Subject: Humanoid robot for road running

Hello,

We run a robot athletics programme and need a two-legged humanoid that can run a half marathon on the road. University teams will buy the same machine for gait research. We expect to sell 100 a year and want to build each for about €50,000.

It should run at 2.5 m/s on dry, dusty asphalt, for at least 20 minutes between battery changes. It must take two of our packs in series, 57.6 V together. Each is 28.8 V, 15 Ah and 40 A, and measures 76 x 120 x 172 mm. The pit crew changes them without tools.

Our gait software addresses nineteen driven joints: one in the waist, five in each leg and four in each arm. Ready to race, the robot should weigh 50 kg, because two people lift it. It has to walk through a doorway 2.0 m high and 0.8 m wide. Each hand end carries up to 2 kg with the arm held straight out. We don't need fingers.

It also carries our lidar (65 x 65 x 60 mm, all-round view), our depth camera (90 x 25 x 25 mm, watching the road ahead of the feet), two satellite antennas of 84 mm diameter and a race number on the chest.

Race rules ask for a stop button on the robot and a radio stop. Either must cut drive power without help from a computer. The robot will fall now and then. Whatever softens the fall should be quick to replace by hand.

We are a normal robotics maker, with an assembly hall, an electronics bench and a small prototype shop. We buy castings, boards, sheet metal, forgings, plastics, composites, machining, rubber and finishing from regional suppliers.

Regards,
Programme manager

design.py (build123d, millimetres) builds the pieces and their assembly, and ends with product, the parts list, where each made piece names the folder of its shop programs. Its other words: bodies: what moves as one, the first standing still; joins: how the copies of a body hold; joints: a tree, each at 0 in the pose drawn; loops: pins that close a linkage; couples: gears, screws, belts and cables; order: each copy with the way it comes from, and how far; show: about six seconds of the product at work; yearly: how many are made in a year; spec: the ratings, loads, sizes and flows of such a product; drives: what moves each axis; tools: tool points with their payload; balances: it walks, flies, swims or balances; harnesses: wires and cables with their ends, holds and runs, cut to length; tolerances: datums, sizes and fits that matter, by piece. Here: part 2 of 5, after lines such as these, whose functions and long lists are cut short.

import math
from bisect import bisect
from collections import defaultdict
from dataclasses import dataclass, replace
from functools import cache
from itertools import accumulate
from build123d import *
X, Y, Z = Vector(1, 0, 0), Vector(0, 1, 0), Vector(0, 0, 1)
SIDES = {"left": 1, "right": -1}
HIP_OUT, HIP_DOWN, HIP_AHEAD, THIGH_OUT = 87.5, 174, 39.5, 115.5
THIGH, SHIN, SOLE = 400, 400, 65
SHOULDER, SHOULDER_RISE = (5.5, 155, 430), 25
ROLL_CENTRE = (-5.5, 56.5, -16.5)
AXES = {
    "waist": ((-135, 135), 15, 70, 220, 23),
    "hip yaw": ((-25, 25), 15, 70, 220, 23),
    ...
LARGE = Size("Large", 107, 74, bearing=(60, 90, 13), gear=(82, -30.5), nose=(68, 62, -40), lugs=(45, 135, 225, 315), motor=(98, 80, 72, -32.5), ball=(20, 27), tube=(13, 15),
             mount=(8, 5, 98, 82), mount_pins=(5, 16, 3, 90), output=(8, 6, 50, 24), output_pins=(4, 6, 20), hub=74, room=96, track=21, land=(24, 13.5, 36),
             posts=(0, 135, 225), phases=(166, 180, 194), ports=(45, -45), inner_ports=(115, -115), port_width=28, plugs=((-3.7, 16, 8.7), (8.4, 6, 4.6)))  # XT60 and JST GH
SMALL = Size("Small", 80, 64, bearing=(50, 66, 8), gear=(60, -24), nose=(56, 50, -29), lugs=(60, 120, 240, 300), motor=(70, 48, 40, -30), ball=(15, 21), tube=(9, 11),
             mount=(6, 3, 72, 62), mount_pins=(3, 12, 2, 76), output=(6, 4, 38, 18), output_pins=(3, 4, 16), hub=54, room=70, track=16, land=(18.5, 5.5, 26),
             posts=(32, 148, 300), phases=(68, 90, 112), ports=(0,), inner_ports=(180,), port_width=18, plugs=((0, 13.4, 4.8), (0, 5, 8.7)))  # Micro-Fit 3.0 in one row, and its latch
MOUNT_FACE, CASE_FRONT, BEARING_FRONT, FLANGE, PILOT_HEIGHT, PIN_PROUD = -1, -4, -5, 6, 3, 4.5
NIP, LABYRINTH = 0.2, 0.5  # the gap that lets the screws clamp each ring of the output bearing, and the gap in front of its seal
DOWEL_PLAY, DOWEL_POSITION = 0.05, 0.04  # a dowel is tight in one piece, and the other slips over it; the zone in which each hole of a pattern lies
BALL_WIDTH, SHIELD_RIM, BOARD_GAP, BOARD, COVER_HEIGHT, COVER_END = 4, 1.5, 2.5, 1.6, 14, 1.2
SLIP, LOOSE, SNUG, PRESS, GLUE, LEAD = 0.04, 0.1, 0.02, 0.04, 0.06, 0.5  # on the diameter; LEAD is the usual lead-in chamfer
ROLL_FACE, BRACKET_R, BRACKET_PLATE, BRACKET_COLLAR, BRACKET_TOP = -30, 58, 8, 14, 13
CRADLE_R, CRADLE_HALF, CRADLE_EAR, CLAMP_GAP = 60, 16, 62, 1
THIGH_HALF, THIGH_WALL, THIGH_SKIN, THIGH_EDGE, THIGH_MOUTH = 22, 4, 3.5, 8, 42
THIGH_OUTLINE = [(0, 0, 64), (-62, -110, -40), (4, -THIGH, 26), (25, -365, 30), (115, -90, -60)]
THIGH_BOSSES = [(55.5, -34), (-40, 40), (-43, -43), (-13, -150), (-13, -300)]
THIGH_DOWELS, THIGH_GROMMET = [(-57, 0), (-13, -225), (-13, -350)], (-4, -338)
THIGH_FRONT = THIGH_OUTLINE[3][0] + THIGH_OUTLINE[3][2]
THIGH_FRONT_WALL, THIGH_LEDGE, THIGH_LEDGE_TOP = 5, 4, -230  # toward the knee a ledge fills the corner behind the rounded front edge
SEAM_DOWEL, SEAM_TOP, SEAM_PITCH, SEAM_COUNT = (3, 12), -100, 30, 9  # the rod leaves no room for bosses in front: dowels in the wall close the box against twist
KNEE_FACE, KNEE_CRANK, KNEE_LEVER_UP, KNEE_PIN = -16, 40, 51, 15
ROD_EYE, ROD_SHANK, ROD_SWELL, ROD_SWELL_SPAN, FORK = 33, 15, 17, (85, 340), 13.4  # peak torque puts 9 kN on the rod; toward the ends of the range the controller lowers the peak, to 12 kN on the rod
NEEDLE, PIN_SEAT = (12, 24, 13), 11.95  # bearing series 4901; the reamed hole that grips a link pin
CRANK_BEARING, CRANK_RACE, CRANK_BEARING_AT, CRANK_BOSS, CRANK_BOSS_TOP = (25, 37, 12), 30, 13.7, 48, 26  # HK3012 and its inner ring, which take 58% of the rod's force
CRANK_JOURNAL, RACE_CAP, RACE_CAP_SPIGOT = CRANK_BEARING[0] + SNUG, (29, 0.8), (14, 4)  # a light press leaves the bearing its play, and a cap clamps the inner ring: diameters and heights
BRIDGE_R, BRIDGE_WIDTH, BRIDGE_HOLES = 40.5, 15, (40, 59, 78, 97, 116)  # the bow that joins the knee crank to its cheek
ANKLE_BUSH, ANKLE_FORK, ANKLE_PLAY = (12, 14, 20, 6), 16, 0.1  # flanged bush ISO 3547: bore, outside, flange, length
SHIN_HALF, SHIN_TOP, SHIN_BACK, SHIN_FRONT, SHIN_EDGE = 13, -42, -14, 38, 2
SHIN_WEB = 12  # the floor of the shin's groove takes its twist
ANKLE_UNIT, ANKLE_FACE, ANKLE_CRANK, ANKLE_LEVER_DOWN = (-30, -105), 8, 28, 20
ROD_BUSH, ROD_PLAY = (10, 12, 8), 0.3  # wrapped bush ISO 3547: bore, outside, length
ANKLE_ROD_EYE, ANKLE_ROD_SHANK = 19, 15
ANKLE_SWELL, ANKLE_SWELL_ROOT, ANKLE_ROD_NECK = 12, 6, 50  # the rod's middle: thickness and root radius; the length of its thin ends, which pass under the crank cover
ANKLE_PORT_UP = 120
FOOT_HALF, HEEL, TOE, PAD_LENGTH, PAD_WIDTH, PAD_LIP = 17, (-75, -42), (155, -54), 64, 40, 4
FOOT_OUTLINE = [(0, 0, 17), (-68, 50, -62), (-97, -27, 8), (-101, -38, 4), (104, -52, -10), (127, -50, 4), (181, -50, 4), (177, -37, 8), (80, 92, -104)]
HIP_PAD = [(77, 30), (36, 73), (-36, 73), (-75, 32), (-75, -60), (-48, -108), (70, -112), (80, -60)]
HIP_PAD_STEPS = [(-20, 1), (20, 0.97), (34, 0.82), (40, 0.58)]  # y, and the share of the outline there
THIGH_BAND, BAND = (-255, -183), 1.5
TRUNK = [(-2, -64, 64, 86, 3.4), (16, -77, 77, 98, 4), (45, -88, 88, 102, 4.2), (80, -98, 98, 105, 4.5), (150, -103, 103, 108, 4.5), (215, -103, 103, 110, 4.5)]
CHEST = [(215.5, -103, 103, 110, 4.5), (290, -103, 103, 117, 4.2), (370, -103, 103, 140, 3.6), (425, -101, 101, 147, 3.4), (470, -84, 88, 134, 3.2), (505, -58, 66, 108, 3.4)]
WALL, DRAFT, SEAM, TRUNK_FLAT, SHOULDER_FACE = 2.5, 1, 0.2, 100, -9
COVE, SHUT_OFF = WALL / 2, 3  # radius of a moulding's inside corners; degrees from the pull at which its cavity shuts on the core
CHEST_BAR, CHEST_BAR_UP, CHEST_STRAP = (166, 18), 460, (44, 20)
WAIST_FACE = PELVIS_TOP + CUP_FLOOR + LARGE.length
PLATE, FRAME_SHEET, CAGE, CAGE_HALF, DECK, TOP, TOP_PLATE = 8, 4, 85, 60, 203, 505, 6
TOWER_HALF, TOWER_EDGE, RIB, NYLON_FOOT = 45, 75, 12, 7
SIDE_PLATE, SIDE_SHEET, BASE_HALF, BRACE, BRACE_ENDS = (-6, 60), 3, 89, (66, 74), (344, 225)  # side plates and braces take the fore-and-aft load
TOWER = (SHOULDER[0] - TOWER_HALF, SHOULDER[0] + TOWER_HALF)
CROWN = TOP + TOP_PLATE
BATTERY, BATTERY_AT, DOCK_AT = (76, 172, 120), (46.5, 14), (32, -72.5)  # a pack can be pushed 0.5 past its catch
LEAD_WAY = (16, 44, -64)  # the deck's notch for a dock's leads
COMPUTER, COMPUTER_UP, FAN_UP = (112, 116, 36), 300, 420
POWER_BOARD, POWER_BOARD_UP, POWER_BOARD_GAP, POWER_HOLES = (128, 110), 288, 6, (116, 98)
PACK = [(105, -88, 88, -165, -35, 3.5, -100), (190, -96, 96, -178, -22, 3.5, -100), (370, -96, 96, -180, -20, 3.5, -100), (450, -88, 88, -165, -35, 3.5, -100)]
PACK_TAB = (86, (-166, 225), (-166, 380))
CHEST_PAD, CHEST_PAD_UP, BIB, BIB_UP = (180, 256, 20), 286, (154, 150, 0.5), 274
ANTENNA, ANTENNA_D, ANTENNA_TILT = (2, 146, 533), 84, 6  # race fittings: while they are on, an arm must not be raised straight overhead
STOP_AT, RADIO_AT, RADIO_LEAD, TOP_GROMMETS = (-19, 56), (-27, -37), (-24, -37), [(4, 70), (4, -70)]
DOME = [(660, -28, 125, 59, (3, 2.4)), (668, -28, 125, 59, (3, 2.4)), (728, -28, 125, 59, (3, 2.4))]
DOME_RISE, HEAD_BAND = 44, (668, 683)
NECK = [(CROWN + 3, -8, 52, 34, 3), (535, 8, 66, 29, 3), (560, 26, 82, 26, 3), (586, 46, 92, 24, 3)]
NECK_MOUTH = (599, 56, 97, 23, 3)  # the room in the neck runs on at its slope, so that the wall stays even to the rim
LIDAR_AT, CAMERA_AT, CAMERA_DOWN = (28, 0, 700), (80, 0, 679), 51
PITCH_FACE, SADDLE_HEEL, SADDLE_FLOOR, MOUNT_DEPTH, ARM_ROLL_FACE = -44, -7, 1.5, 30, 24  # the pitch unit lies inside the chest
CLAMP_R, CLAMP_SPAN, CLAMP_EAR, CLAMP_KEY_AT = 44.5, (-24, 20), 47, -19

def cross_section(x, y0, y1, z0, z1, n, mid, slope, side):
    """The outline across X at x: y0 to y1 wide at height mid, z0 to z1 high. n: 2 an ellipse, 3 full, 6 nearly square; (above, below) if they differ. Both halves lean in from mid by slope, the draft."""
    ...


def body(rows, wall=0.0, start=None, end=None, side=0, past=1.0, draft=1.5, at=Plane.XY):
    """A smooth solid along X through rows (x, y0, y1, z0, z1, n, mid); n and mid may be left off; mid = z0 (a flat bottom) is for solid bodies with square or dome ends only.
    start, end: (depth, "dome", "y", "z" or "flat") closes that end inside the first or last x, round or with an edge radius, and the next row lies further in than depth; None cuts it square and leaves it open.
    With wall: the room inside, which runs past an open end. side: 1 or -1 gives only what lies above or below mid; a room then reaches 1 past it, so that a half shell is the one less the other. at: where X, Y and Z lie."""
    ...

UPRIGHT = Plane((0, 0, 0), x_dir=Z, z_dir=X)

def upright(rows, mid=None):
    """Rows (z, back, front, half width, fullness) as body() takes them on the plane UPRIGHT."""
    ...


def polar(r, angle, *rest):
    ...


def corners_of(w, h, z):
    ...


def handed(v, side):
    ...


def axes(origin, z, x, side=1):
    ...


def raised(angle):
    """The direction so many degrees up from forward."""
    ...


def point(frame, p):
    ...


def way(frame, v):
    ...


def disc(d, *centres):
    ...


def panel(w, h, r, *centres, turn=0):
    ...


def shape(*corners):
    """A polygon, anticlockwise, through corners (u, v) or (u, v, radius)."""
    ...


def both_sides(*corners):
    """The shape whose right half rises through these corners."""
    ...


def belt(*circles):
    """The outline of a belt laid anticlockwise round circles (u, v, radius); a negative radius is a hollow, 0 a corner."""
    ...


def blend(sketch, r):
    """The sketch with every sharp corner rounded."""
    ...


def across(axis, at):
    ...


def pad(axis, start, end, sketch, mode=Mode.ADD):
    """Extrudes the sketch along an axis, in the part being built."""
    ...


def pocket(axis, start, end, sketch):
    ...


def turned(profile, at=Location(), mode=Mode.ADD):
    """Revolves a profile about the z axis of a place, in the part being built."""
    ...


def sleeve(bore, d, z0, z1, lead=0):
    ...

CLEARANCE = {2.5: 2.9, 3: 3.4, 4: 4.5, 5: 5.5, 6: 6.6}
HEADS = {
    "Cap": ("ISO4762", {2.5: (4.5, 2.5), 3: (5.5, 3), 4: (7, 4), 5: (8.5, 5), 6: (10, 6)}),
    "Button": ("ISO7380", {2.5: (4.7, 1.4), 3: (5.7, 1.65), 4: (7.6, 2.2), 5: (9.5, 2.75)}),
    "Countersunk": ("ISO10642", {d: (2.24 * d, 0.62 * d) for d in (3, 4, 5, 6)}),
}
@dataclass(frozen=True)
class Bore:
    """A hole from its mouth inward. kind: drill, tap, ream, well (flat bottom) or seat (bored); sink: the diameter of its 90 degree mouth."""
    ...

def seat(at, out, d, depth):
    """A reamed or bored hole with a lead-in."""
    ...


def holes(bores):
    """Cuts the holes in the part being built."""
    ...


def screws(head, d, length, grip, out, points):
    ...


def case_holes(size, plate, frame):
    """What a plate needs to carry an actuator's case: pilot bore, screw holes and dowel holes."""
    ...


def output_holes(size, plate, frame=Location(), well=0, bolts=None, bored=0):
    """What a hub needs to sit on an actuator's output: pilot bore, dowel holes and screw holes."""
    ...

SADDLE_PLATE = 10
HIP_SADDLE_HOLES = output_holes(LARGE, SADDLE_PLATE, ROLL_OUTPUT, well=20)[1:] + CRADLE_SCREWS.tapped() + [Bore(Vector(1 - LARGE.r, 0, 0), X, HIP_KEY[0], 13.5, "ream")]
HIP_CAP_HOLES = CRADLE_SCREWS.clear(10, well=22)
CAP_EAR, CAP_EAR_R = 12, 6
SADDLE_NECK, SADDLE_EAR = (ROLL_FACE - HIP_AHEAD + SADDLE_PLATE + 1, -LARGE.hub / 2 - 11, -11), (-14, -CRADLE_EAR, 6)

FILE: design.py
def make_hip_saddle():
    face = ROLL_FACE - HIP_AHEAD
    heel, split, hub = face + SADDLE_PLATE, -CLAMP_GAP / 2, LARGE.hub / 2
    side = [(heel, -hub, 0), SADDLE_NECK, SADDLE_EAR, (split, -CRADLE_EAR - 6, 0)]
    with BuildPart() as p:
        pad("y", -CRADLE_HALF, CRADLE_HALF, belt(*side, *[(x, -z, r) for x, z, r in side[::-1]]) - disc(LARGE.d))
        pad("x", face, heel, disc(LARGE.hub))
        pocket("x", face, face + PILOT_HEIGHT + 1, disc(LARGE.output[3]))
        holes(HIP_SADDLE_HOLES)
    return p.part


def make_hip_cap():
    split = CLAMP_GAP / 2
    with BuildPart() as p:
        pad("y", -CRADLE_HALF, CRADLE_HALF, belt((split, -CRADLE_EAR - 6, 0), (CAP_EAR, -CRADLE_EAR, CAP_EAR_R), (0, 0, CRADLE_R), (CAP_EAR, CRADLE_EAR, CAP_EAR_R), (split, CRADLE_EAR + 6, 0)) - disc(LARGE.d))
        holes(HIP_CAP_HOLES)
    return p.part


# ---- Thigh
def knee_unit(side):
    return axes((0, KNEE_FACE, 0), Y, X, side)


KNEE_WALL = 5
THIGH_TIES = [(-14, KNEE_FACE + MOUNT_FACE + KNEE_WALL, -72), *[(0, THIGH_SKIN - THIGH_HALF, z) for z in (-171, -270)]]
THIGH_SCREWS = screws("Cap", 4, 20, 13, Y, [(x, 13, z) for x, z in THIGH_BOSSES])
SEAM_DOWELS = [(THIGH_FRONT - THIGH_FRONT_WALL / 2, SEAM_TOP - k * SEAM_PITCH) for k in range(SEAM_COUNT)]
COVER_DOWELS = {(8, 16): THIGH_DOWELS, SEAM_DOWEL: SEAM_DOWELS}
KNEE_BUSH = (KNEE_PIN, KNEE_PIN + 2, 23, 9)  # flanged bush ISO 3547: bore, outside, flange, length
KNEE_PLAY = 0.25
KNEE_BOSS, KNEE_PIN_END = SHIN_HALF + KNEE_PLAY + 1, THIGH_HALF + 2 * KNEE_PLAY


def thigh_holes(half):
    dowels = [Bore(Vector(x, 0, z), Y * -half, d + DOWEL_PLAY * (half > 0), length / 2 + 0.5, "ream", True) for (d, length), spots in COVER_DOWELS.items() for x, z in spots]
    common = [seat((0, half * KNEE_BOSS, -THIGH), Y * -half, KNEE_BUSH[1], THIGH_HALF - KNEE_BOSS), *dowels]
    if half > 0:
        return common + THIGH_SCREWS.clear(well=THIGH_HALF - THIGH_SCREWS.grip) + [seat((0, CRANK_BEARING_AT, 0), -Y, CRANK_BEARING[1] - PRESS, CRANK_BOSS_TOP - CRANK_BEARING_AT)]
    return common + THIGH_SCREWS.tapped() + case_holes(LARGE, KNEE_WALL, knee_unit(1)) + [Bore(Vector(THIGH_GROMMET[0], -THIGH_HALF, THIGH_GROMMET[1]), -Y, 10, THIGH_SKIN)]


def thigh_blank(half):
    with BuildPart() as p:
        pad("y", 0, half * THIGH_HALF, belt(*THIGH_OUTLINE))
        fillet(p.edges().group_by(Axis.Y)[-(half > 0)], THIGH_EDGE)
    return p.part


@cache
def thigh_half(half):
    """The inner (-1) or outer (1) half of the hollow thigh."""
    outside, floor = half * THIGH_HALF, half * (THIGH_HALF - THIGH_SKIN)
    walls, front = [THIGH_WALL] * 3 + [THIGH_FRONT_WALL] * 2, THIGH_FRONT - THIGH_FRONT_WALL
    room = blend(belt(*[(x, z, r - wall) for (x, z, r), wall in zip(THIGH_OUTLINE, walls)]) - disc(13, *THIGH_BOSSES) - disc(15, *THIGH_DOWELS), 6.5)
    ledge = panel(THIGH_LEDGE, THIGH + THIGH_LEDGE_TOP, 0, (front - THIGH_LEDGE / 2, (THIGH_LEDGE_TOP - THIGH) / 2)) - disc(13, (front - 6.5, THIGH_LEDGE_TOP))
    with BuildPart() as p:
        add(thigh_blank(half))
        pocket("y", 0, floor, room if half > 0 else blend(room - panel(140, 220, 0), 6.5))
        pad("y", half * KNEE_BOSS, floor, ledge)
        pocket("y", 0, floor, panel(140, 2 * THIGH_MOUTH, 0, (0, -THIGH)))
        pad("y", half * KNEE_BOSS, floor, disc(36, (0, -THIGH)))
        if half < 0:
            face = KNEE_FACE + MOUNT_FACE
            pocket("y", 0, face + KNEE_WALL, room)
            pocket("y", outside, face, disc(LARGE.d + 0.4))
        else:
            pad("y", CRANK_BEARING_AT, CRANK_BOSS_TOP, disc(CRANK_BOSS))
        holes(thigh_holes(half))
    return p.part


def make_thigh_beam():
    return thigh_half(-1)


def make_thigh_cover():
    return thigh_half(1)


def make_flanged_bush(bore, outside, flange, length):
    with BuildPart() as p:
        turned(sleeve(bore, outside, 1, length))
        turned(sleeve(bore, flange, 0, 1))
    return p.part


def race_end(side):
    return axes((0, CRANK_BEARING_AT + CRANK_BEARING[2], 0), Y, X, side)


CRANK_PLATE, CRANK_BACK, CRANK_CHEEK = -FORK / 2 - KNEE_FACE, -11.5, CRANK_BEARING_AT - 0.5
CRANK_EYE, CHEEK, CHEEK_DOWEL = (KNEE_CRANK, 0, 13), CRANK_CHEEK - FORK / 2, (6, 12)
BRIDGE = [(*polar(BRIDGE_R, a), BRIDGE_WIDTH / 2) for a in BRIDGE_HOLES]
CHEEK_SCREWS = screws("Countersunk", 5, 16, CHEEK, Y, [(x, CRANK_CHEEK, z) for x, z, _ in BRIDGE[::2]])
BRIDGE_DOWELS = [Bore(Vector(x, FORK / 2, z), Y, CHEEK_DOWEL[0], CHEEK_DOWEL[1] / 2, "ream", True) for x, z, _ in BRIDGE[1::2]]
RACE_SCREW = screws("Countersunk", 4, 12, RACE_CAP[1] + RACE_CAP_SPIGOT[1] + NIP, Z, [(0, 0, RACE_CAP[1])])
KNEE_CRANK_HOLES = output_holes(LARGE, CRANK_PLATE, knee_unit(1)) + CHEEK_SCREWS.tapped() + BRIDGE_DOWELS + [seat((KNEE_CRANK, -FORK / 2, 0), Y, NEEDLE[0] - PRESS, CRANK_PLATE)]
CHEEK_HOLES = CHEEK_SCREWS.clear() + [Bore(Vector(x, CRANK_CHEEK, z), Y, d, CHEEK, "ream") for x, z, d in ((KNEE_CRANK, 0, NEEDLE[0]), *[(b.at.X, b.at.Z, b.d) for b in BRIDGE_DOWELS])]
CHEEK_HOLES += [b.on(race_end(1)) for b in [Bore(Z * -NIP, Z, *RACE_CAP_SPIGOT, "well"), *RACE_SCREW.tapped()]]


@cache
def make_knee_crank():
    with BuildSketch() as bridge:
        SlotArc(Edge.make_circle(BRIDGE_R, start_angle=BRIDGE_HOLES[0], end_angle=BRIDGE_HOLES[-1]), BRIDGE_WIDTH - 2)
    with BuildPart() as p:
        pad("y", KNEE_FACE, CRANK_BACK, disc(LARGE.hub))
        pad("y", CRANK_BACK, -FORK / 2, belt((0, 0, LARGE.hub / 2), CRANK_EYE, *BRIDGE))
        pad("y", -FORK / 2, FORK / 2, bridge.sketch)
        holes(KNEE_CRANK_HOLES)
    return p.part


@cache
def make_crank_cheek():
    """Carries the crank pin's outer end, and runs in the thigh cover; with it off, the rod lifts from the pin."""
    with BuildPart() as p:
        pad("y", FORK / 2, CRANK_CHEEK, belt((0, 0, 18), CRANK_EYE, *BRIDGE))
        pad("y", CRANK_CHEEK, CRANK_BEARING_AT, disc(CRANK_BEARING[0] + 4))
        pad("y", CRANK_BEARING_AT, CRANK_BEARING_AT + CRANK_BEARING[2] - NIP, disc(CRANK_JOURNAL))
        holes(CHEEK_HOLES)
    return p.part


RACE_CAP_HOLES = RACE_SCREW.clear(RACE_SCREW.grip - NIP)


def race_cap_profile():
    (d, top), (well, depth) = RACE_CAP, RACE_CAP_SPIGOT
    spigot = well / 2 - LOOSE
    return [(0, -depth), (spigot, -depth, LEAD), (spigot, 0), (d / 2, 0), (d / 2, top), (0, top)]


def make_race_cap():
    with BuildPart() as p:
        turned(race_cap_profile())
        holes(RACE_CAP_HOLES)
    return p.part


def rod_holes(length, bore, width):
    return [seat((x, 0, width), Z, bore - PRESS, width) for x in (0, length)]


def make_rod(length, eye, shank, bore, width):
    with BuildPart() as p:
        pad("z", 0, width, blend(disc(eye, (0, 0), (length, 0)) + panel(length, shank, 0, (length / 2, 0)), 12))
        holes(rod_holes(length, bore, width))
    return p.part


def make_knee_rod():
    """Its middle is swollen against buckling."""
    proud, (start, end) = (ROD_SWELL - NEEDLE[2]) / 2, ROD_SWELL_SPAN
    edge = [(start, ROD_SHANK / 2), (start + 15, ROD_SWELL / 2), (end - 15, ROD_SWELL / 2), (end, ROD_SHANK / 2)]
    with BuildPart() as p:
        add(make_rod(THIGH, ROD_EYE, ROD_SHANK, *NEEDLE[1:]))
        pad("z", -proud, NEEDLE[2] + proud, shape(*[(x, -y) for x, y in edge], *edge[::-1]))
    return p.part


def knee_pin_profile():
    r, end = (KNEE_PIN - SLIP) / 2, KNEE_PIN_END
    return [(0, -end - 2.5), (11, -end - 2.5, 1), (11, -end), (r, -end), (r, end, LEAD), (0, end)]


KNEE_SCREW = screws("Countersunk", 6, 16, 5, Z, [(0, 0, KNEE_PIN_END + 5)])


def make_knee_pin():
    with BuildPart() as p:
        turned(knee_pin_profile())
        holes(KNEE_SCREW.tapped())
    return p.part


def knee_washer_profile():
    top, bore, head = KNEE_SCREW.seats[0][0].Z, CLEARANCE[6] / 2, HEADS["Countersunk"][1][6][0] / 2
    return [(bore, top - KNEE_SCREW.grip), (11, top - KNEE_SCREW.grip), (11, top, 2), (bore, top, head - bore)]


def make_knee_washer():
    with BuildPart() as p:
        turned(knee_washer_profile())
    return p.part


CLIP_GROOVE = (9, SHIN_HALF + 0.3, SHIN_HALF + 1.45)  # for a DIN 6799 clip of 9


def link_pin_profile():
    r, end = NEEDLE[0] / 2 - 0.01, SHIN_HALF + 3.5
    return [(0, -SHIN_HALF - 1.5), (7.5, -SHIN_HALF - 1.5, LEAD), (7.5, -SHIN_HALF), (r, -SHIN_HALF), (r, end, LEAD), (0, end)]


def make_link_pin():
    with BuildPart() as p:
        turned(link_pin_profile())
        turned(sleeve(CLIP_GROOVE[0], 20, *CLIP_GROOVE[1:]), mode=Mode.SUBTRACT)
    return p.part


def make_e_clip():
    with BuildPart() as p:
        pad("z", 0, 1.1, disc(18.5) - disc(9) - panel(12, 7.6, 0, (6, 0)))
    return p.part


def hip_pad_room():
    with BuildPart() as p:
        pad("y", -THIGH_HALF, THIGH_HALF, belt(*THIGH_OUTLINE))
        fillet(p.edges().group_by(Axis.Y)[-1], THIGH_EDGE - 1)
        pad("y", THIGH_HALF, CRANK_BOSS_TOP + 1, disc(CRANK_BOSS + 1))
    return p.part


def hip_pad_blank():
    with BuildPart() as p:
        for y, share in HIP_PAD_STEPS:
            with BuildSketch(across("y", y)):
                add(shape(*[(x * share, (z + 15) * share - 15, 22 * share) for x, z in HIP_PAD]))
        loft(ruled=True)
    return p.part


@cache
def make_hip_pad():
    with BuildPart() as p:
        add(hip_pad_blank())
        pocket("y", 38, 41, panel(130, 4, 0, (0, 5), (0, -40)))  # quilted seams
        add(hip_pad_room(), mode=Mode.SUBTRACT)
    return p.part


def make_thigh_band():
    back, front = THIGH_OUTLINE[2][0] - THIGH_OUTLINE[2][2], THIGH_FRONT
    round_it = lambda gap: panel(front - back + 2 * gap, 2 * (THIGH_HALF + gap), THIGH_EDGE + gap, ((front + back) / 2, 0))
    with BuildPart() as p:
        pad("z", *THIGH_BAND, round_it(BAND) - round_it(0))
    return p.part


def make_grommet(bore=6, wall=THIGH_SKIN):
    with BuildPart() as p:
        turned([(bore / 2, -1.5), (6.5, -1.5, 0.8), (6.5, 0), (5, 0), (5, wall), (5.8, wall), (4.8, wall + 1.5), (bore / 2, wall + 1.5)])
    return p.part


# ---- Shin and foot
def ankle_unit(side):
    return axes((ANKLE_UNIT[0], ANKLE_FACE, ANKLE_UNIT[1]), Y, raised(ANKLE_PORT_UP), side)


def crank_cover_at(side):
    return axes((ANKLE_UNIT[0], ANKLE_FACE + MOUNT_FACE + ANKLE_PLATE, ANKLE_UNIT[1]), Y, X, side)


KNEE_LEVER, ANKLE_LEVER = polar(KNEE_CRANK, KNEE_LEVER_UP), polar(ANKLE_CRANK, -ANKLE_LEVER_DOWN)
ANKLE_ROD, ANKLE_PLATE, ANKLE_HUB = math.hypot(ANKLE_UNIT[0], SHIN + ANKLE_UNIT[1]), 4, FOOT_HALF - ANKLE_FACE
ANKLE_SWELL_SPAN = (ANKLE_ROD_NECK, ANKLE_ROD - ANKLE_ROD_NECK)
TONGUE, TONGUE_DOWELS = FORK - LOOSE, [(0, -53), (27, -81)]  # the two dowels carry the knee's torque
TONGUE_SCREWS = screws("Countersunk", 5, 25, SHIN_HALF + FORK / 2, Y, [(x, SHIN_HALF, z) for x, z in ((27, -53), (13.5, -67))])
ANKLE_COVER_SCREW = screws("Cap", 4, 16, 8, -Y, [(4, -SHIN_HALF - 8, -168)])
CRANK_COVER_SCREWS = screws("Cap", 3, 16, 12.5, Z, [polar(36.5, a, 12.5) for a in (120, 240)])
SHIN_HEAD_HOLES = [
    seat((0, SHIN_HALF, 0), Y, KNEE_PIN - SLIP - PRESS, 2 * SHIN_HALF), seat((KNEE_LEVER[0], SHIN_HALF, KNEE_LEVER[1]), Y, PIN_SEAT, 2 * SHIN_HALF),
    *[seat((x, TONGUE / 2, z), Y, 10, TONGUE) for x, z in TONGUE_DOWELS], *TONGUE_SCREWS.clear(below=SHIN_HALF - FORK / 2),
]
SHIN_HOLES = [
    seat((0, SHIN_HALF, -SHIN), Y, ANKLE_BUSH[1], 2 * SHIN_HALF), *case_holes(SMALL, ANKLE_PLATE, ankle_unit(1)), *TONGUE_SCREWS.clear(SHIN_HALF - FORK / 2), *TONGUE_SCREWS.tapped(SHIN_HALF - FORK / 2),
    *ANKLE_COVER_SCREW.tapped(), *CRANK_COVER_SCREWS.on(crank_cover_at(1)).tapped(ANKLE_PLATE), *[seat((x, SHIN_HALF, z), Y, 10, 2 * SHIN_HALF) for x, z in TONGUE_DOWELS],
]


def make_shin_head():
    with BuildPart() as p:
        pad("y", -SHIN_HALF, SHIN_HALF, belt((*KNEE_LEVER, 14), (0, 0, 19), (SHIN_BACK, SHIN_TOP, 0), (SHIN_FRONT, SHIN_TOP, 0), (62, -8, -30)))
        pocket("z", -9, 50, panel(100, FORK, 0))
        pad("y", -TONGUE / 2, TONGUE / 2, shape((SHIN_FRONT, SHIN_TOP), (SHIN_BACK, SHIN_TOP), (SHIN_BACK, -56, 5), (22, -92, 5), (SHIN_FRONT, -92, 3)))
        holes(SHIN_HEAD_HOLES)
    return p.part


def shin_blank():
    with BuildPart() as p:
        pad("y", -SHIN_HALF, SHIN_HALF, belt((SHIN_FRONT, SHIN_TOP, 0), (SHIN_BACK, SHIN_TOP, 0), (0, -SHIN, -SHIN_BACK), (SHIN_FRONT - 200, -140, 200)))
        fillet(p.edges().filter_by(Plane.XZ), SHIN_EDGE)
    return p.part


@cache
def make_shin():
    face, beam = ANKLE_FACE + MOUNT_FACE, panel(60, 200, 0, (SHIN_BACK + 30, ANKLE_UNIT[1]))
    with BuildPart() as p:
        add(shin_blank())
        pocket("y", -SHIN_HALF, face, disc(SMALL.d + 1, ANKLE_UNIT))
        pocket("y", face + ANKLE_PLATE, SHIN_HALF, disc(SMALL.d + 5, ANKLE_UNIT))
        pocket("x", SHIN_BACK, SHIN_FRONT, panel(FORK, 80, FORK / 2, (0, -60)) + panel(ANKLE_FORK, 80, FORK / 2, (0, -SHIN)))
        pocket("x", SHIN_BACK + SHIN_WEB, SHIN_FRONT, panel(19, 165, 6.5, (0, -265)))
        pad("y", face, face + ANKLE_PLATE, blend(disc(SMALL.d + 4, ANKLE_UNIT) + beam, 9) - beam)
        holes(SHIN_HOLES)
    return p.part


ROD_JOURNAL, ROD_WASHER = ROD_BUSH[2] + 2 * ROD_PLAY, (5.3, 15, 1.2)  # washer ISO 7093
ROD_SCREW = screws("Button", 5, 8, ROD_WASHER[2], Z, [(0, 0, ROD_JOURNAL + ROD_WASHER[2])])
ANKLE_CRANK_HOLES = output_holes(SMALL, ANKLE_HUB, Rot(0, 0, 180)) + ROD_SCREW.on(Pos(ANKLE_CRANK, 0, ANKLE_HUB)).tapped()


def make_ankle_crank():
    with BuildPart() as p:
        pad("z", 0, 3.5, disc(48))
        pad("z", 3.5, ANKLE_HUB, belt((0, 0, 25), (ANKLE_CRANK, 0, 8)))
        pad("z", ANKLE_HUB, ANKLE_HUB + ROD_JOURNAL, disc(ROD_BUSH[0] - SLIP, (ANKLE_CRANK, 0)))
        holes(ANKLE_CRANK_HOLES)
    return p.part


def make_ankle_rod():
    """Push-off compresses it, so its middle is swollen against buckling; it fits either way round."""
    width, (start, end) = ROD_BUSH[2], ANKLE_SWELL_SPAN
    roots = disc(2 * ANKLE_SWELL_ROOT, *[(x, z) for x in (start, end) for z in (-ANKLE_SWELL_ROOT, width + ANKLE_SWELL_ROOT)])
    with BuildPart() as p:
        add(make_rod(ANKLE_ROD, ANKLE_ROD_EYE, ANKLE_ROD_SHANK, *ROD_BUSH[1:]))
        pad("y", -ANKLE_ROD_SHANK / 2, ANKLE_ROD_SHANK / 2, panel(end - start, ANKLE_SWELL, 0, (ANKLE_ROD / 2, width / 2)) - roots)
    return p.part


def foot_pin_profile():
    head, shank, journal = -2 * FOOT_HALF, (ROD_BUSH[0] + PRESS) / 2, (ROD_BUSH[0] - SLIP) / 2
    return [(0, head - 1.5), (6.5, head - 1.5, LEAD), (6.5, head), (shank, head), (shank, -1), (journal, 0), (journal, ROD_JOURNAL, 0.3), (0, ROD_JOURNAL)]


def make_foot_pin():
    with BuildPart() as p:
        turned(foot_pin_profile())
        holes(ROD_SCREW.tapped())
    return p.part


@cache
def make_ankle_cover():
    end, rim = ANKLE_FACE - SMALL.length - 4.5, -SHIN_HALF - 9
    drop = lambda less: belt((*ANKLE_UNIT, SMALL.r + 3 - less), (-48, -183, 3.5 - less), (-21, -187, 3.5 - less), (-4, -160, -10 - less))
    screw = ANKLE_COVER_SCREW.seats[0][0]
    with BuildPart() as p:
        pad("y", end, rim, drop(0))
        fillet(p.edges().group_by(Axis.Y)[0], 3)
        pocket("y", end + WALL, rim, drop(WALL))
        pad("y", rim - 4, -SHIN_HALF, belt((screw.X, screw.Z, 7), (-14, screw.Z, 7)))
        pocket("y", end + WALL, rim, panel(20, SMALL.port_width, 0, tuple(Vector(ANKLE_UNIT) + polar(SMALL.r, ANKLE_PORT_UP)), turn=ANKLE_PORT_UP))
        holes(ANKLE_COVER_SCREW.clear(well=5))
    return p.part


def make_crank_cover():
    with BuildPart() as p:
        turned([(39.5, 0), (42, 0), (42, 18), (33, 27), (31, 34, 2), (0, 34), (0, 31.5), (29, 31.5), (31, 25.5), (39.5, 17)])
        pocket("z", 0, 17, panel(50, 100, 0, (31, 0)) - panel(100, 14, 0))  # the rod leaves on either side
        pad("z", 0, 19.5, disc(8.5, *[(at.X, at.Y) for at, _ in CRANK_COVER_SCREWS.seats]))
        holes(CRANK_COVER_SCREWS.clear(well=16))
    return p.part


FOOT_TONGUE = ANKLE_FORK - 2 - 2 * ANKLE_PLAY  # between the bushes' flanges
TOE_TIP, TOE_TAB = FOOT_OUTLINE[6][0] + FOOT_OUTLINE[6][2], (2, 26, -35)  # the toe pad's tab: thickness, width, top
TOE_SCREW = screws("Button", 4, 8, TOE_TAB[0], X, [(TOE_TIP + TOE_TAB[0], 0, -43)])
FOOT_HOLES = TOE_SCREW.tapped() + [seat((0, FOOT_TONGUE / 2, 0), Y, PIN_SEAT, FOOT_TONGUE), Bore(Vector(ANKLE_LEVER[0], FOOT_HALF, ANKLE_LEVER[1]), Y, ROD_BUSH[0], 2 * FOOT_HALF, "ream")]


def make_foot():
    (up, down), swing = AXES["ankle"][0], 1 - SHIN_BACK
    with BuildPart() as p:
        pad("y", -FOOT_HALF, FOOT_HALF, belt(*FOOT_OUTLINE))
        for s in (1, -1):
            pocket("y", s * FOOT_TONGUE / 2, s * FOOT_HALF, belt((0, 0, swing), (*polar(90, 84 + up), swing), (*polar(90, 91 + down), swing)))
            pocket("y", s * 2.5, s * FOOT_HALF, belt((46, -16, 4.5), (24, -33, 4.5), (106, -52, -14), (129, -45, 4.5), (170, -45, 4.5), (170, -38, 4.5)))
            pocket("y", s * 2.5, s * FOOT_HALF, belt((-26, -8, 4.5), (-68, 50, -66), (-96, -28, 4.5), (-96, -33, 4.5), (-10, -33, 4.5)))
        holes(FOOT_HOLES)
    return p.part

def make_sole(seat_height):
    """A rubber pad with a ribbed tread; its lips are bonded to the foot's sides."""
    with BuildPart() as p:
        pad("z", -SOLE, seat_height + PAD_LIP, panel(PAD_LENGTH, PAD_WIDTH, 3.5))
        fillet(p.edges().group_by(Axis.Z)[0], 3)
        pocket("z", seat_height, seat_height + PAD_LIP, panel(PAD_LENGTH, 2 * FOOT_HALF, 0))
        pocket("y", -PAD_WIDTH, PAD_WIDTH, disc(4, *[(x, -SOLE) for x in range(-18, 19, 12)]))
    return p.part


def make_heel_pad():
    return make_sole(HEEL[1])


def make_toe_pad():
    (thick, wide, top), tip = TOE_TAB, TOE_TIP - TOE[0]
    with BuildPart() as p:
        add(make_sole(TOE[1]))
        pad("x", tip, tip + thick, both_sides((wide / 2, TOE[1]), (wide / 2 - 2, top, 4)) - panel(CLEARANCE[4], 2 * (top - TOE_SCREW.seats[0][0].Z) + CLEARANCE[4], 3, (0, top)))
    return p.part


# ---- Torso frame
def shoulder(side):
    return Pos(handed(SHOULDER, side)) * Rot(side * SHOULDER_RISE, 0, 0)


def pitch_unit(side):
    return shoulder(side) * axes((0, PITCH_FACE, 0), Y, -Z, side)


HALF_TURN = Rot(0, 0, 180)
WAIST_OUTPUT, BASE = Pos(0, 0, WAIST_FACE), WAIST_FACE + 3
FLOOR = BASE + PLATE
BASE_GRIP = FLOOR - 1 - WAIST_FACE  # the batteries slide over these screws
CAGE_SCREWS = {z: screws("Button", 4, 10, FRAME_SHEET, X, [(CAGE + FRAME_SHEET, y, z + PLATE / 2) for y in (-42, 0, 42)]) for z in (BASE, DECK)}
SIDE_SCREWS = {z: screws("Button", 4, 10, SIDE_SHEET, -Y, [(x, -BASE_HALF - SIDE_SHEET, z + PLATE / 2) for x in (0, 10, 55)]) for z in (BASE, DECK)}
BELLY_SCREWS = screws("Cap", 4, 8, 4, X, [(CAGE + FRAME_SHEET + 4, y, z) for y in (-50, 50) for z in (100, 182)])
DOCK_SCREWS = screws("Cap", 3, 10, 4, Z, [(x, -6, 4) for x in (-17, 17)])
DOCK, DOCK_BLADES = Pos(*DOCK_AT, FLOOR), (-6, 6)
GUIDE_SCREWS = screws("Cap", 4, 16, PLATE, Z, [(0, y, DECK + PLATE) for y in (-58, 58)])
MOUNT_SCREWS = {s: screws("Countersunk", 4, 12, FRAME_SHEET, Y * s, [(x, s * (TOWER_HALF + FRAME_SHEET), 8 - MOUNT_DEPTH) for x in (-27, 27)]) for s in (1, -1)}
IMU_AT, IMU_SCREWS = Pos(22, -32, DECK + PLATE), screws("Cap", 3, 10, 3, Z, [(0, y, 3) for y in (-19, 19)])
RADIO_GLAND, RADIO_SCREWS = TOP_PLATE + 2, screws("Cap", 3, 8, 3, Z, [(0, y, 3) for y in (-24, 24)])
NECK_SCREWS = screws("Cap", 4, 12, NYLON_FOOT, Z, [(x, y, CROWN + NYLON_FOOT) for x in (10, 32) for y in (-41, 41)])
HANDLE_SCREWS = screws("Cap", 5, 16, TOP_PLATE, -Z, [(x, 0, TOP) for x in (-50, -22)])
BRACKET_SCREWS = screws("Cap", 4, 12, NYLON_FOOT, Z, [(x, 86, CROWN + NYLON_FOOT) for x in (-14, 18)])
COMPUTER_SCREWS = screws("Cap", 3, 10, 4, -Z, corners_of(72, 72, -4))
MOTION_AT, USER_AT = axes((TOWER[1] + FRAME_SHEET, 0, COMPUTER_UP), X, Z), axes((-TRUNK_FLAT, 0, COMPUTER_UP - 8), -X, Z)
FAN_AT, FAN_SCREWS = axes((TOWER[1] + FRAME_SHEET, 0, FAN_UP + 20), X, Z), screws("Cap", 4, 20, 15, Z, corners_of(50, 50, 15)[1:3])
POWER_AT = axes((TOWER[0] + POWER_BOARD_GAP, 0, POWER_BOARD_UP), X, Y)
POWER_SCREWS = screws("Cap", 3, 12, BOARD + POWER_BOARD_GAP, Z, corners_of(*POWER_HOLES, BOARD))
PACK_SCREWS = screws("Cap", 4, 16, 8, -X, [(-TRUNK_FLAT - 8, y, z) for y in (-32, 32) for z in (228, 412)])


def tower_face(s):
    """The outer face of the front (1) or rear (-1) tower plate."""
    return SHOULDER[0] + s * (TOWER_HALF + FRAME_SHEET)


def tower_screws(s, z):
    return screws("Button", 5, 12, FRAME_SHEET, X * s, [(tower_face(s), y, z) for y in (-52, 52)])


def chest_screws(s):
    return screws("Cap", 4, 8, 4, X * s, [(tower_face(s) + s * 4, y * m, z) for y, z in ((58, 230), (70, 436)) for m in (1, -1)])


def brace_screws(s):
    return screws("Button", 4, 10, FRAME_SHEET, X * s, [(tower_face(s), sum(BRACE) / 2, BRACE_ENDS[s > 0] + z) for z in (-6, 6)])


DECK_RIB, TOP_RIB = DECK + PLATE + RIB / 2, TOP - RIB / 2
BASE_HOLES = output_holes(LARGE, BASE_GRIP, WAIST_OUTPUT, well=1, bored=FLOOR - WAIST_FACE) + [b.on(turn) for turn in (Location(), HALF_TURN) for b in CAGE_SCREWS[BASE].tapped() + SIDE_SCREWS[BASE].tapped() + DOCK_SCREWS.on(DOCK).tapped(PLATE)]
DECK_HOLES = [b.on(turn) for turn in (Location(), HALF_TURN) for b in CAGE_SCREWS[DECK].tapped() + SIDE_SCREWS[DECK].tapped()] + [b for s in (1, -1) for b in tower_screws(s, DECK_RIB).tapped(PLATE)] + GUIDE_SCREWS.clear() + IMU_SCREWS.on(IMU_AT).tapped(PLATE)
TOP_HOLES = [b for s in (1, -1) for b in tower_screws(s, TOP_RIB).tapped(PLATE)] + HANDLE_SCREWS.clear() + [
    b for bolts in (NECK_SCREWS, BRACKET_SCREWS.with_mirror(), RADIO_SCREWS.on(Pos(*RADIO_AT, CROWN))) for b in bolts.tapped(TOP_PLATE)]
CAGE_HOLES = [b for bolts in CAGE_SCREWS.values() for b in bolts.clear()] + BELLY_SCREWS.tapped(FRAME_SHEET)
SHOULDER_MOUNT_HOLES = case_holes(SMALL, 4, Location()) + [b for bolts in MOUNT_SCREWS.values() for b in bolts.tapped()]


def make_base_plate():
    with BuildPart() as p:
        pad("z", BASE, FLOOR, panel(2 * CAGE, 2 * BASE_HALF, 28) - panel(26, 100, 9, (57, 0), (-57, 0)) - panel(70, 24, 9, (0, 56), (0, -56)))
        pad("z", WAIST_FACE, BASE, disc(LARGE.hub))
        holes(BASE_HOLES)
    return p.part


def make_cage_plate():
    middle = (BASE + DECK + PLATE) / 2
    with BuildPart() as p:
        pad("x", CAGE, CAGE + FRAME_SHEET, panel(2 * CAGE_HALF, DECK + PLATE - BASE + 6, 4, (0, middle)) - panel(32, 90, 10, (-22, middle), (22, middle)))
        holes(CAGE_HOLES)
    return p.part


def make_side_plate():
    (back, front), low, high = SIDE_PLATE, FLOOR + 8, DECK - 8
    middle, left, right = (low + high) / 2, back + 9, front - 9
    windows = [shape((left, low, 4), (right - 6, low, 4), (left, high - 14, 4)), shape((right, high, 4), (left + 6, high, 4), (right, low + 14, 4))]
    with BuildPart() as p:
        pad("y", -BASE_HALF - SIDE_SHEET, -BASE_HALF, panel(front - back, DECK + PLATE - BASE + 4, 3, ((back + front) / 2, middle)) - windows)
        holes([b for bolts in SIDE_SCREWS.values() for b in bolts.clear()])
    return p.part


BRACE_HOLES = brace_screws(1).tapped() + brace_screws(-1).tapped()


def make_tower_brace():
    (rear, front), (high, low) = TOWER, BRACE_ENDS
    with BuildPart() as p:
        pad("y", *BRACE, shape((rear, high + 12), (rear, high - 12), (rear + 12, high - 12, 9), (front - 11, low - 12), (front, low - 12), (front, low + 12), (front - 12, low + 12, 9), (rear + 11, high + 12)))
        holes(BRACE_HOLES)
    return p.part


def make_deck():
    (back, front), (near, far, floor) = SIDE_PLATE, LEAD_WAY
    lead_way = [(near, -BASE_HALF), (near, floor, 6.5), (far, floor, 6.5), (far, -BASE_HALF)]
    edge = [(-CAGE, -70, 10), (back, -70, 6.5), (back, -BASE_HALF), *lead_way, (front, -BASE_HALF), (front, -70, 6.5), (CAGE, -70, 10)]
    with BuildPart() as p:
        pad("z", DECK, DECK + PLATE, shape(*edge, *[(-x, -y, *r) for x, y, *r in edge]) - panel(34, 24, 11) - panel(20, 90, 8, (-57, 12)) - panel(14, 90, 6.5, (62, -12)) - panel(50, 28, 8, (5, 35)))
        pocket("z", DECK, DECK + PLATE, panel(22, 12, 3.5, (64, 56), (-64, -56)))  # the batteries' catches snap in here
        pad("z", DECK + PLATE, DECK + PLATE + RIB, panel(PLATE, 128, 0, (TOWER[0] + PLATE / 2, 0), (TOWER[1] - PLATE / 2, 0)))
        holes(DECK_HOLES)
    return p.part


def tower_holes(s):
    bolts = [tower_screws(s, DECK_RIB), tower_screws(s, TOP_RIB), MOUNT_SCREWS[-s].on(pitch_unit(1)).with_mirror(), brace_screws(s).with_mirror()]
    carried = COMPUTER_SCREWS.on(MOTION_AT).clear() + FAN_SCREWS.on(FAN_AT).tapped(FRAME_SHEET) if s > 0 else POWER_SCREWS.on(POWER_AT).tapped(FRAME_SHEET)
    return [b for each in bolts for b in each.clear()] + chest_screws(s).tapped(FRAME_SHEET) + carried


def make_tower_plate(s):
    low, high = [tuple(point(pitch_unit(1), (x, 0, 15 - MOUNT_DEPTH)))[1:] for x in (34, -34)]
    windows = disc(56, (0, FAN_UP + 20)) + panel(90, 24, 10, (0, 388)) + panel(54, 96, 10, (0, COMPUTER_UP)) if s > 0 else panel(96, 100, 14, (0, 412)) + panel(84, 76, 10, (0, POWER_BOARD_UP))
    with BuildPart() as p:
        pad("x", tower_face(s), tower_face(s) - s * FRAME_SHEET, both_sides((TOWER_EDGE, DECK + PLATE), (TOWER_EDGE, 345, 30), (*low, 4), (*high, 4), (72, TOP)) - windows)
        holes(tower_holes(s))
    return p.part


def make_top_plate():
    with BuildPart() as p:
        pad("z", TOP, CROWN, panel(124, 208, 46, (4, 0)))
        fillet(p.edges().group_by(Axis.Z)[-1], 4)
        pocket("z", TOP, CROWN, panel(26, 36, 10, (24, 0)) + disc(16.2, STOP_AT) + disc(12, RADIO_LEAD) + disc(10, *TOP_GROMMETS))
        pad("z", TOP - RIB, TOP, panel(PLATE, 128, 0, (TOWER[0] + PLATE / 2, 0), (TOWER[1] - PLATE / 2, 0)))
        holes(TOP_HOLES)
    return p.part


def make_shoulder_mount():
    with BuildPart() as p:
        pad("z", -MOUNT_DEPTH, MOUNT_FACE + 4, disc(87))
        pad("z", -MOUNT_DEPTH, 15 - MOUNT_DEPTH, belt((0, 0, 43.5), (30, TOWER_HALF - 3, 3), (-30, TOWER_HALF - 3, 3), (0, 0, 43.5), (-30, 3 - TOWER_HALF, 3), (30, 3 - TOWER_HALF, 3)))
        pocket("z", -MOUNT_DEPTH, MOUNT_FACE, disc(SMALL.d + 0.4))
        holes(SHOULDER_MOUNT_HOLES)
    return p.part


def make_battery_guide():
    """Parts the two bays; the legs' cables rise through its middle."""
    with BuildPart() as p:
        pad("z", FLOOR, DECK, panel(16.4, 136, 5) - panel(13, 30, 5) - panel(12, 30, 3, (0, 34), (0, -34)))
        holes(GUIDE_SCREWS.inserts())
    return p.part


def make_battery():
    (w, length, h), (x, y) = BATTERY, BATTERY_AT
    top, end = FLOOR + h, y + length / 2
    with BuildPart() as p:
        pad("y", end - length, end, panel(w, h, 6, (x, FLOOR + h / 2)))
        pocket("z", FLOOR, top, shape((x + 16, end), (x + w / 2, end - 12), (x + w / 2, end)))
        pocket("z", top - 8, top, panel(20, 90, 0, (64, 57)))
        pad("x", 57, 71, shape((12, top - 1.6), (end + 12, top - 1.6), (end + 12, top), (61.9, top), (61.9, DECK + 2), (49, top), (12, top)))  # the catch; a thumb presses its tab down
        pocket("z", FLOOR + 9, FLOOR + 25, panel(2.5, 18, 0, *[(DOCK_AT[0] + blade, DOCK_AT[1]) for blade in DOCK_BLADES]))
    return p.part


def make_battery_pull():
    end = BATTERY_AT[1] + BATTERY[1] / 2
    with BuildPart() as p:
        pad("x", 32, 52, (panel(20, 72, 8, (end, 152)) - panel(15, 56, 6, (end, 152))) & panel(20, 80, 0, (end + 10, 152)))
    return p.part


def make_battery_dock():
    with BuildPart() as p:
        pad("z", 0, 4, panel(42, 12, 2, (0, -6)))
        pad("z", 4, 30, panel(26, 12, 2, (0, -6)))
        pad("z", 10, 24, panel(1.5, 16, 0, *[(blade, 0) for blade in DOCK_BLADES]))
        holes(DOCK_SCREWS.clear())
    return p.part


def make_power_board():
    with BuildPart() as p:
        pad("z", 0, BOARD, panel(*POWER_BOARD, 0) - disc(3.2, *corners_of(*POWER_HOLES, 0)))
    return p.part


def make_computer():
    w, length, h = COMPUTER
    with BuildPart() as p:
        pad("z", 0, h, panel(w, length, 8))
        pocket("z", h - 6, h, panel(w, 5, 0, *[(0, y) for y in range(-45, 46, 10)]))
        holes(COMPUTER_SCREWS.tapped())
    return p.part


def make_fan():
    with BuildPart() as p:
        pad("z", 0, 15, panel(60, 60, 4) - disc(57))
        pad("z", 0, 12, disc(25))
        for k in range(7):
            pad("z", 0, 10, panel(18, 1.5, 0, polar(20.5, k * 360 / 7), turn=k * 360 / 7 + 12))
        holes(FAN_SCREWS.clear())
    return p.part


def make_flanged_box(w, length, h, bolts):
    with BuildPart() as p:
        pad("z", 0, h, panel(w, length, 4))
        fillet(p.edges().group_by(Axis.Z)[-1], 3)
        pad("z", 0, bolts.grip, panel(12, length + 16, 4))
        holes(bolts.clear())
    return p.part


def make_stop_receiver():
    with BuildPart() as p:
        add(make_flanged_box(32, 38, 44, RADIO_SCREWS))
        pad("z", -RADIO_GLAND, 0, disc(11.5, tuple(Vector(RADIO_LEAD) - RADIO_AT)))
    return p.part


def make_tie_mount():
    with BuildPart() as p:
        pad("z", 0, 1, panel(12, 12, 1.5))
        pad("y", -2.5, 2.5, panel(7, 2.5, 0, (0, 2.25)) - panel(3.6, 1.3, 0, (0, 1.65)))
    return p.part


def make_stop_button():
    with BuildPart() as p:
        turned([(0, -28), (8, -28), (8, 0), (11, 0), (11, 3), (6, 3), (6, 8), (13, 8), (13, 14, 3), (0, 14)])
    return p.part


# ---- Torso covers and race fittings
def trunk(rows, side, wall=0.0):
    """The front or rear half of a stretch of the trunk, or with a wall the room in it; chest and back are flattened."""
    with BuildPart() as p:
        add(body(upright(rows, 0), wall, side=side, draft=DRAFT, at=UPRIGHT))
        pocket("x", side * (TRUNK_FLAT - wall), side * 120, panel(400, 1200, 0))
        for s in SIDES.values() if rows is CHEST else ():  # flats under the shoulders
            at, face = shoulder(s) * axes((-SHOULDER[0] - 2 * side, 0, 0), polar(1, 90 - side * DRAFT, 0), polar(-side, -side * DRAFT, 0), s), SHOULDER_FACE - wall
            turned([(0, face), (84, face), (100, face + 30), (0, face + 30)], at, Mode.SUBTRACT)
        pocket("x", side * (-0.5 if wall else SEAM), -side * 100, panel(500, 1200, 0))
    return p.part


def screw_wells(bolts, outside=False):
    """Cuts the tapered wells of a moulding's screws from its skin, or their outsides from its room."""
    r, floor = HEADS[bolts.head][1][bolts.d][0] / 2 + 0.5 + 1.8 * outside, -bolts.grip * outside
    for at, out in bolts.seats:
        turned([(0, floor), (r, floor), (r + 1, 57), (0, 57)], Plane(at, z_dir=out).location, Mode.SUBTRACT)


def moulding(skin, room):
    with BuildPart() as p:
        add(skin)
        add(room, mode=Mode.SUBTRACT)
    return p.part


def battery_window():
    """The cavity's tapered plug that leaves a battery's window in the belly cover's side, and shuts in a pocket of the core."""
    with BuildPart() as p:
        with BuildSketch(across("x", BATTERY_AT[0] - BATTERY[0] / 2 - 1)):
            add(panel(54, BATTERY[2] + 2, 4, (110, FLOOR + BATTERY[2] / 2)))
        extrude(amount=TRUNK_FLAT, taper=-SHUT_OFF)
    return p.part


def belly_forms():
    with BuildPart() as skin:
        add(trunk(TRUNK, 1))
        add(battery_window(), mode=Mode.SUBTRACT)
        pocket("x", 80, 110, panel(70, 4, 2, *[(0, z) for z in range(104, 145, 10)]))  # vents
        screw_wells(BELLY_SCREWS)
        holes(BELLY_SCREWS.clear(5))
    with BuildPart() as room:
        add(trunk(TRUNK, 1, WALL))
        add(battery_window(), mode=Mode.SUBTRACT)
        screw_wells(BELLY_SCREWS, outside=True)
    return skin.part, room.part


FAN_DUCT = [(29, 16), (30.4, 16), (31, 50), (28.4, 50)]  # lets the fan draw outside air


def chest_bar(wall):
    """The bar across the chest, or with a wall the room in it, which the fan's duct parts in three."""
    depth = 32
    with BuildPart() as p:
        with BuildSketch(across("x", TRUNK_FLAT - depth + wall)):
            add(panel(CHEST_BAR[0] - 2 * wall, CHEST_BAR[1] - 2 * wall, 5 - wall, (0, CHEST_BAR_UP)))
        extrude(amount=depth - 2 * wall, taper=2)
        if wall:
            turned(FAN_DUCT, FAN_AT, Mode.SUBTRACT)
            fillet([e for e in p.edges(Select.NEW) if e.bounding_box().size.X > depth / 2], 1.5)
            fillet(p.edges().group_by(Axis.X)[-1], 1)
    return p.part


def shoulder_opening(side, hand):
    """The core's boss that leaves the opening round a shoulder; its end and flanks lean, where the cavity shuts on it."""
    at, r, behind, lean = pitch_unit(hand), SMALL.hub / 2 + 3, 12, math.tan(math.radians(SHUT_OFF))
    end = Plane(point(at, Z * (SADDLE_HEEL + 2 - PITCH_FACE)), z_dir=way(at, Z) + X * side * lean)
    with BuildPart() as p:
        extrude(at * belt((0, 0, r), (0, behind * hand * side, r + behind * lean)), -PITCH_FACE, dir=way(at, Z))
        split(bisect_by=end, keep=Keep.BOTTOM)
    return p.part


def chest_forms(side):
    bolts, spots = chest_screws(side), lambda screws: [(at.Y, at.Z) for at, _ in screws.seats]
    with BuildPart() as skin:
        add(trunk(CHEST, side))
        screw_wells(bolts)
        holes(bolts.clear(5))
        if side > 0:
            add(chest_bar(0))
            fillet(skin.edges(Select.NEW), COVE)
            pocket("x", 80, 110, panel(44, 4.5, 2.25, *[(0, z) for z in range(425, 447, 7)]))  # the fan's inlet
        else:
            pocket("x", -110, -90, panel(104, 32, 8, (0, 386)))
            holes(PACK_SCREWS.inserts() + COMPUTER_SCREWS.on(USER_AT).clear())
    with BuildPart() as room:
        add(trunk(CHEST, side, WALL))
        screw_wells(bolts, outside=True)
        for s in SIDES.values():
            add(shoulder_opening(side, s))
        if side > 0:
            turned(FAN_DUCT, FAN_AT, Mode.SUBTRACT)
            fillet(room.edges(Select.NEW), COVE)
            add(chest_bar(WALL))
        else:
            extrude(across("x", -TRUNK_FLAT) * disc(10, *spots(PACK_SCREWS)), 12, taper=DRAFT, mode=Mode.SUBTRACT)
            pocket("x", -TRUNK_FLAT, COMPUTER_SCREWS.grip - TRUNK_FLAT, disc(8, *spots(COMPUTER_SCREWS.on(USER_AT))))
    return skin.part, room.part


def make_belly_cover():
    return moulding(*belly_forms())


def make_chest_cover():
    return moulding(*chest_forms(1))


def make_back_cover():
    return moulding(*chest_forms(-1))


def make_back_pack():
    form = dict(start=(28, "flat"), end=(28, "flat"), side=-1, at=UPRIGHT)
    with BuildPart() as room:
        add(body(PACK, 2, **form))
        pocket("x", -200, -90, disc(13, *[(at.Y, at.Z) for at, _ in PACK_SCREWS.seats]))
    with BuildPart() as p:
        add(body(PACK, **form))
        for s in (1, -1):
            pad("y", s * 66, s * PACK_TAB[0], panel(18, 46, 6, *PACK_TAB[1:]))
        add(room.part, mode=Mode.SUBTRACT)
        pocket("x", -200, -160, panel(90, 4, 2, *[(0, z) for z in range(262, 347, 12)]))  # vents
        holes(PACK_SCREWS.clear(well=80))
    return p.part


def make_pack_bumper():
    with BuildPart() as p:
        pad("z", 0, 10, panel(18, 44, 6))
        fillet(p.edges().group_by(Axis.Z)[-1], 4)
    return p.part


def make_chest_pad():
    w, h, thick = CHEST_PAD
    with BuildPart() as p:
        for x, less in ((0, 0), (thick - 8, 2), (thick, 11)):
            with BuildSketch(across("x", TRUNK_FLAT + x)):
                add(both_sides(*[(y, CHEST_PAD_UP + z, 16) for y, z in ((w / 2 - 22 - less, less - h / 2), (w / 2 - less, 34 - h / 2), (w / 2 - less, h / 2 - 50), (w / 2 - 36 - less / 2, h / 2 - less))]))
        loft(ruled=True)
        pocket("x", TRUNK_FLAT + thick - 3, TRUNK_FLAT + thick, panel(w, 4, 0, (0, 358), (0, 384)))  # quilted seams
    return p.part


def make_chest_strap():
    low, high = CHEST_PAD_UP + CHEST_PAD[1] / 2, CHEST_BAR_UP - 7
    with BuildPart() as p:
        pad("x", TRUNK_FLAT, TRUNK_FLAT + BAND, panel(CHEST_STRAP[1], high - low, 0, (0, (low + high) / 2)))
    return p.part


def make_race_bib():
    with BuildPart() as p:
        pad("z", 0, BIB[2], panel(*BIB[:2], 4))
    return p.part


def make_chest_reflector():
    with BuildPart() as p:
        pad("x", TRUNK_FLAT, TRUNK_FLAT + 8, panel(40, 14, 3, (-58, CHEST_BAR_UP)))
    return p.part


HANDLE = [(-14, CROWN, 0), (-24, 594, 10), (-104, 584, 20), (-142, 580, 9), (-124, 522, 11)]
HANDLE_EYE = [(-37, 546, 10), (-37, 580, 10), (-94, 560, 16), (-88, 552, 16)]  # its top rises forward, so that the hoist strap pulls between the screws


def make_handle():
    with BuildPart() as p:
        pad("y", -9, 9, belt(*HANDLE) - belt(*HANDLE_EYE))
        fillet(p.edges().filter_by(Plane.XZ), 2)  # spares the strap
        for s in (1, -1):
            pocket("y", s * 2, s * 9, belt((-100, 524, 4.5), (-97, 560, -20), (-122, 584, 4.5), (-138, 578, 4.5), (-123, 523, 4.5)))
        holes(HANDLE_SCREWS.tapped())
    return p.part


def antenna_at(side):
    return Pos(handed(ANTENNA, side)) * Rot(-side * ANTENNA_TILT, 0, 0)


ANTENNA_SCREWS = screws("Cap", 3, 10, 4, -Z, [(x, 0, -4) for x in (-20, 20)])


@cache
def make_antenna_bracket():
    x, y, z = ANTENNA
    with BuildPart() as p:
        pad("x", x - 24, x + 24, shape((79, CROWN), (108, CROWN, 6), (y - 16, z - 1), (y - 16, z + 8), (y - 38, z + 8), (95, CROWN + NYLON_FOOT, 3), (79, CROWN + NYLON_FOOT)))
        turned([(0, -4), (34, -4, 2), (34, 1), (0, 1)], antenna_at(1))
        turned([(0, 0), (60, 0), (60, 20), (0, 20)], antenna_at(1), Mode.SUBTRACT)
        holes(BRACKET_SCREWS.clear() + ANTENNA_SCREWS.on(antenna_at(1)).clear())
    return p.part


def make_antenna():
    r = ANTENNA_D / 2
    with BuildPart() as p:
        with BuildSketch(Plane.XZ):
            with BuildLine():
                Polyline((0, 25), (0, 0), (r, 0), (r, 7), (r - 2, 8))
                Spline((r - 2, 8), (r - 14, 20), (0, 25), tangents=((-0.3, 1), (-1, 0)))
            make_face()
        revolve(axis=Axis.Z)
        holes(ANTENNA_SCREWS.tapped())
    return p.part


# ---- Head
BROW = DOME[0][0]
CAMERA = Pos(CAMERA_AT) * Rot(0, CAMERA_DOWN, 0)
CAMERA_SCREWS = screws("Cap", 3, 6, 3, -X, [(-3, y, 0) for y in (-22.5, 22.5)])
LIDAR_SCREWS = screws("Cap", 3, 8, 3, Z, corners_of(36, 48, 3))
LIDAR = Pos(*LIDAR_AT[:2], LIDAR_AT[2] + LIDAR_SCREWS.grip) * Rot(180, 0, 0)  # it stands on the bridge, and its screws come from below
DOME_SCREWS = screws("Cap", 3, 10, 4, -Z, [(x, y, BROW - 4) for x, y in ((-21, 0), (60, 52), (60, -52))])


def dome_plan(grow):
    _, y0, y1, back, front, n, mid = upright(DOME)[0]
    return Face(UPRIGHT * cross_section(0, y0 - grow, y1 + grow, back - grow, front + grow, n, mid, 0, 0))


def make_head_frame():
    """Neck, open face ring, brow plate, and the bridge on which the lidar stands."""
    neck = dict(draft=0, at=UPRIGHT)
    with BuildPart() as ring:
        pad("x", 50, 125, belt((54, BROW - 2, 0), (-54, BROW - 2, 0), (0, 604, 43)) - belt((44, BROW, 0), (-44, BROW, 0), (0, 606, 34)))
        pad("y", -60, 60, shape((106, BROW), (66, BROW), (86, 615, 40), (52, 580), (62, 555), (100, 555), (110, 610, 60)), Mode.INTERSECT)
    with BuildPart() as p:
        add(body(upright(NECK), **neck))
        pocket("x", 74, 125, disc(67, (0, 606)))
        add(ring.part)
        pad("z", CROWN, CROWN + NYLON_FOOT, panel(64, 96, 20, (22, 0)))
        add(body(upright(NECK + [NECK_MOUTH]), 3, past=5, **neck), mode=Mode.SUBTRACT)
        pad("z", BROW - 4, BROW, dome_plan(0))
        pad("x", 5, 52, both_sides((38, BROW - 4), (38, LIDAR_AT[2] - 2), (33, LIDAR_AT[2] + 3)))
        pocket("z", BROW - 5, LIDAR_AT[2], panel(76, 68, 3, (LIDAR_AT[0] - 4, 0)))
        pocket("z", BROW - 16, BROW, panel(36, 86, 3, (89, 0)))
        for y in (-32, 32):
            pad("y", y - 2, y + 2, shape((63, BROW - 1), (70, BROW - 1), (70, 672), (80, 681), (63, 672)))
        extrude(CAMERA * (Plane.YZ * panel(68, 22, 0)), -3, dir=way(CAMERA, X))
        extrude(CAMERA * (Plane.YZ * panel(91, 26, 13)), 60, dir=way(CAMERA, X), mode=Mode.SUBTRACT)
        holes(NECK_SCREWS.clear() + DOME_SCREWS.clear() + LIDAR_SCREWS.on(LIDAR).clear() + CAMERA_SCREWS.on(CAMERA).clear())
    return p.part


def make_head_dome():
    form = dict(end=(DOME_RISE, "dome"), draft=0, at=UPRIGHT)
    with BuildPart() as p:
        add(body(upright(DOME), **form))
        add(body(upright(DOME), WALL, **form), mode=Mode.SUBTRACT)
        pad("z", BROW, BROW + 9, disc(12, *[(at.X, at.Y) for at, _ in DOME_SCREWS.seats]))
        pocket("z", LIDAR_AT[2] - 10, DOME[-1][0] + 1, panel(67, 67, 9, LIDAR_AT[:2]))  # the lidar rises through here
        holes(DOME_SCREWS.inserts())
    return p.part


def make_head_band():
    with BuildPart() as p:
        pad("z", *HEAD_BAND, dome_plan(BAND))
        pocket("z", BROW, HEAD_BAND[1] + 1, dome_plan(0))
    return p.part


def make_lidar():
    with BuildPart() as p:
        pad("z", -34, 0, panel(65, 65, 8))
        pad("z", -60, -34, disc(46))
        fillet(p.edges().group_by(Axis.Z)[0], 21)
        holes(LIDAR_SCREWS.tapped())
    return p.part


def make_camera():
    with BuildPart() as p:
        pad("x", 0, 25, panel(90, 25, 12.5))
        pocket("x", 24, 25, disc(9, (-32, 0), (-17, 0), (12, 0), (32, 0)))
        holes(CAMERA_SCREWS.tapped())
    return p.part


# ---- Arms
PITCH_OUTPUT, PITCH_PLATE = axes((0, PITCH_FACE, 0), Y, X), 19
CLAMP_AT = axes(ROLL_CENTRE, X, Y)
CLAMP_SCREWS = screws("Cap", 4, 16, 8.5, X, [(8, y, z) for y in (-CLAMP_EAR, CLAMP_EAR) for z in (-15, 11)])
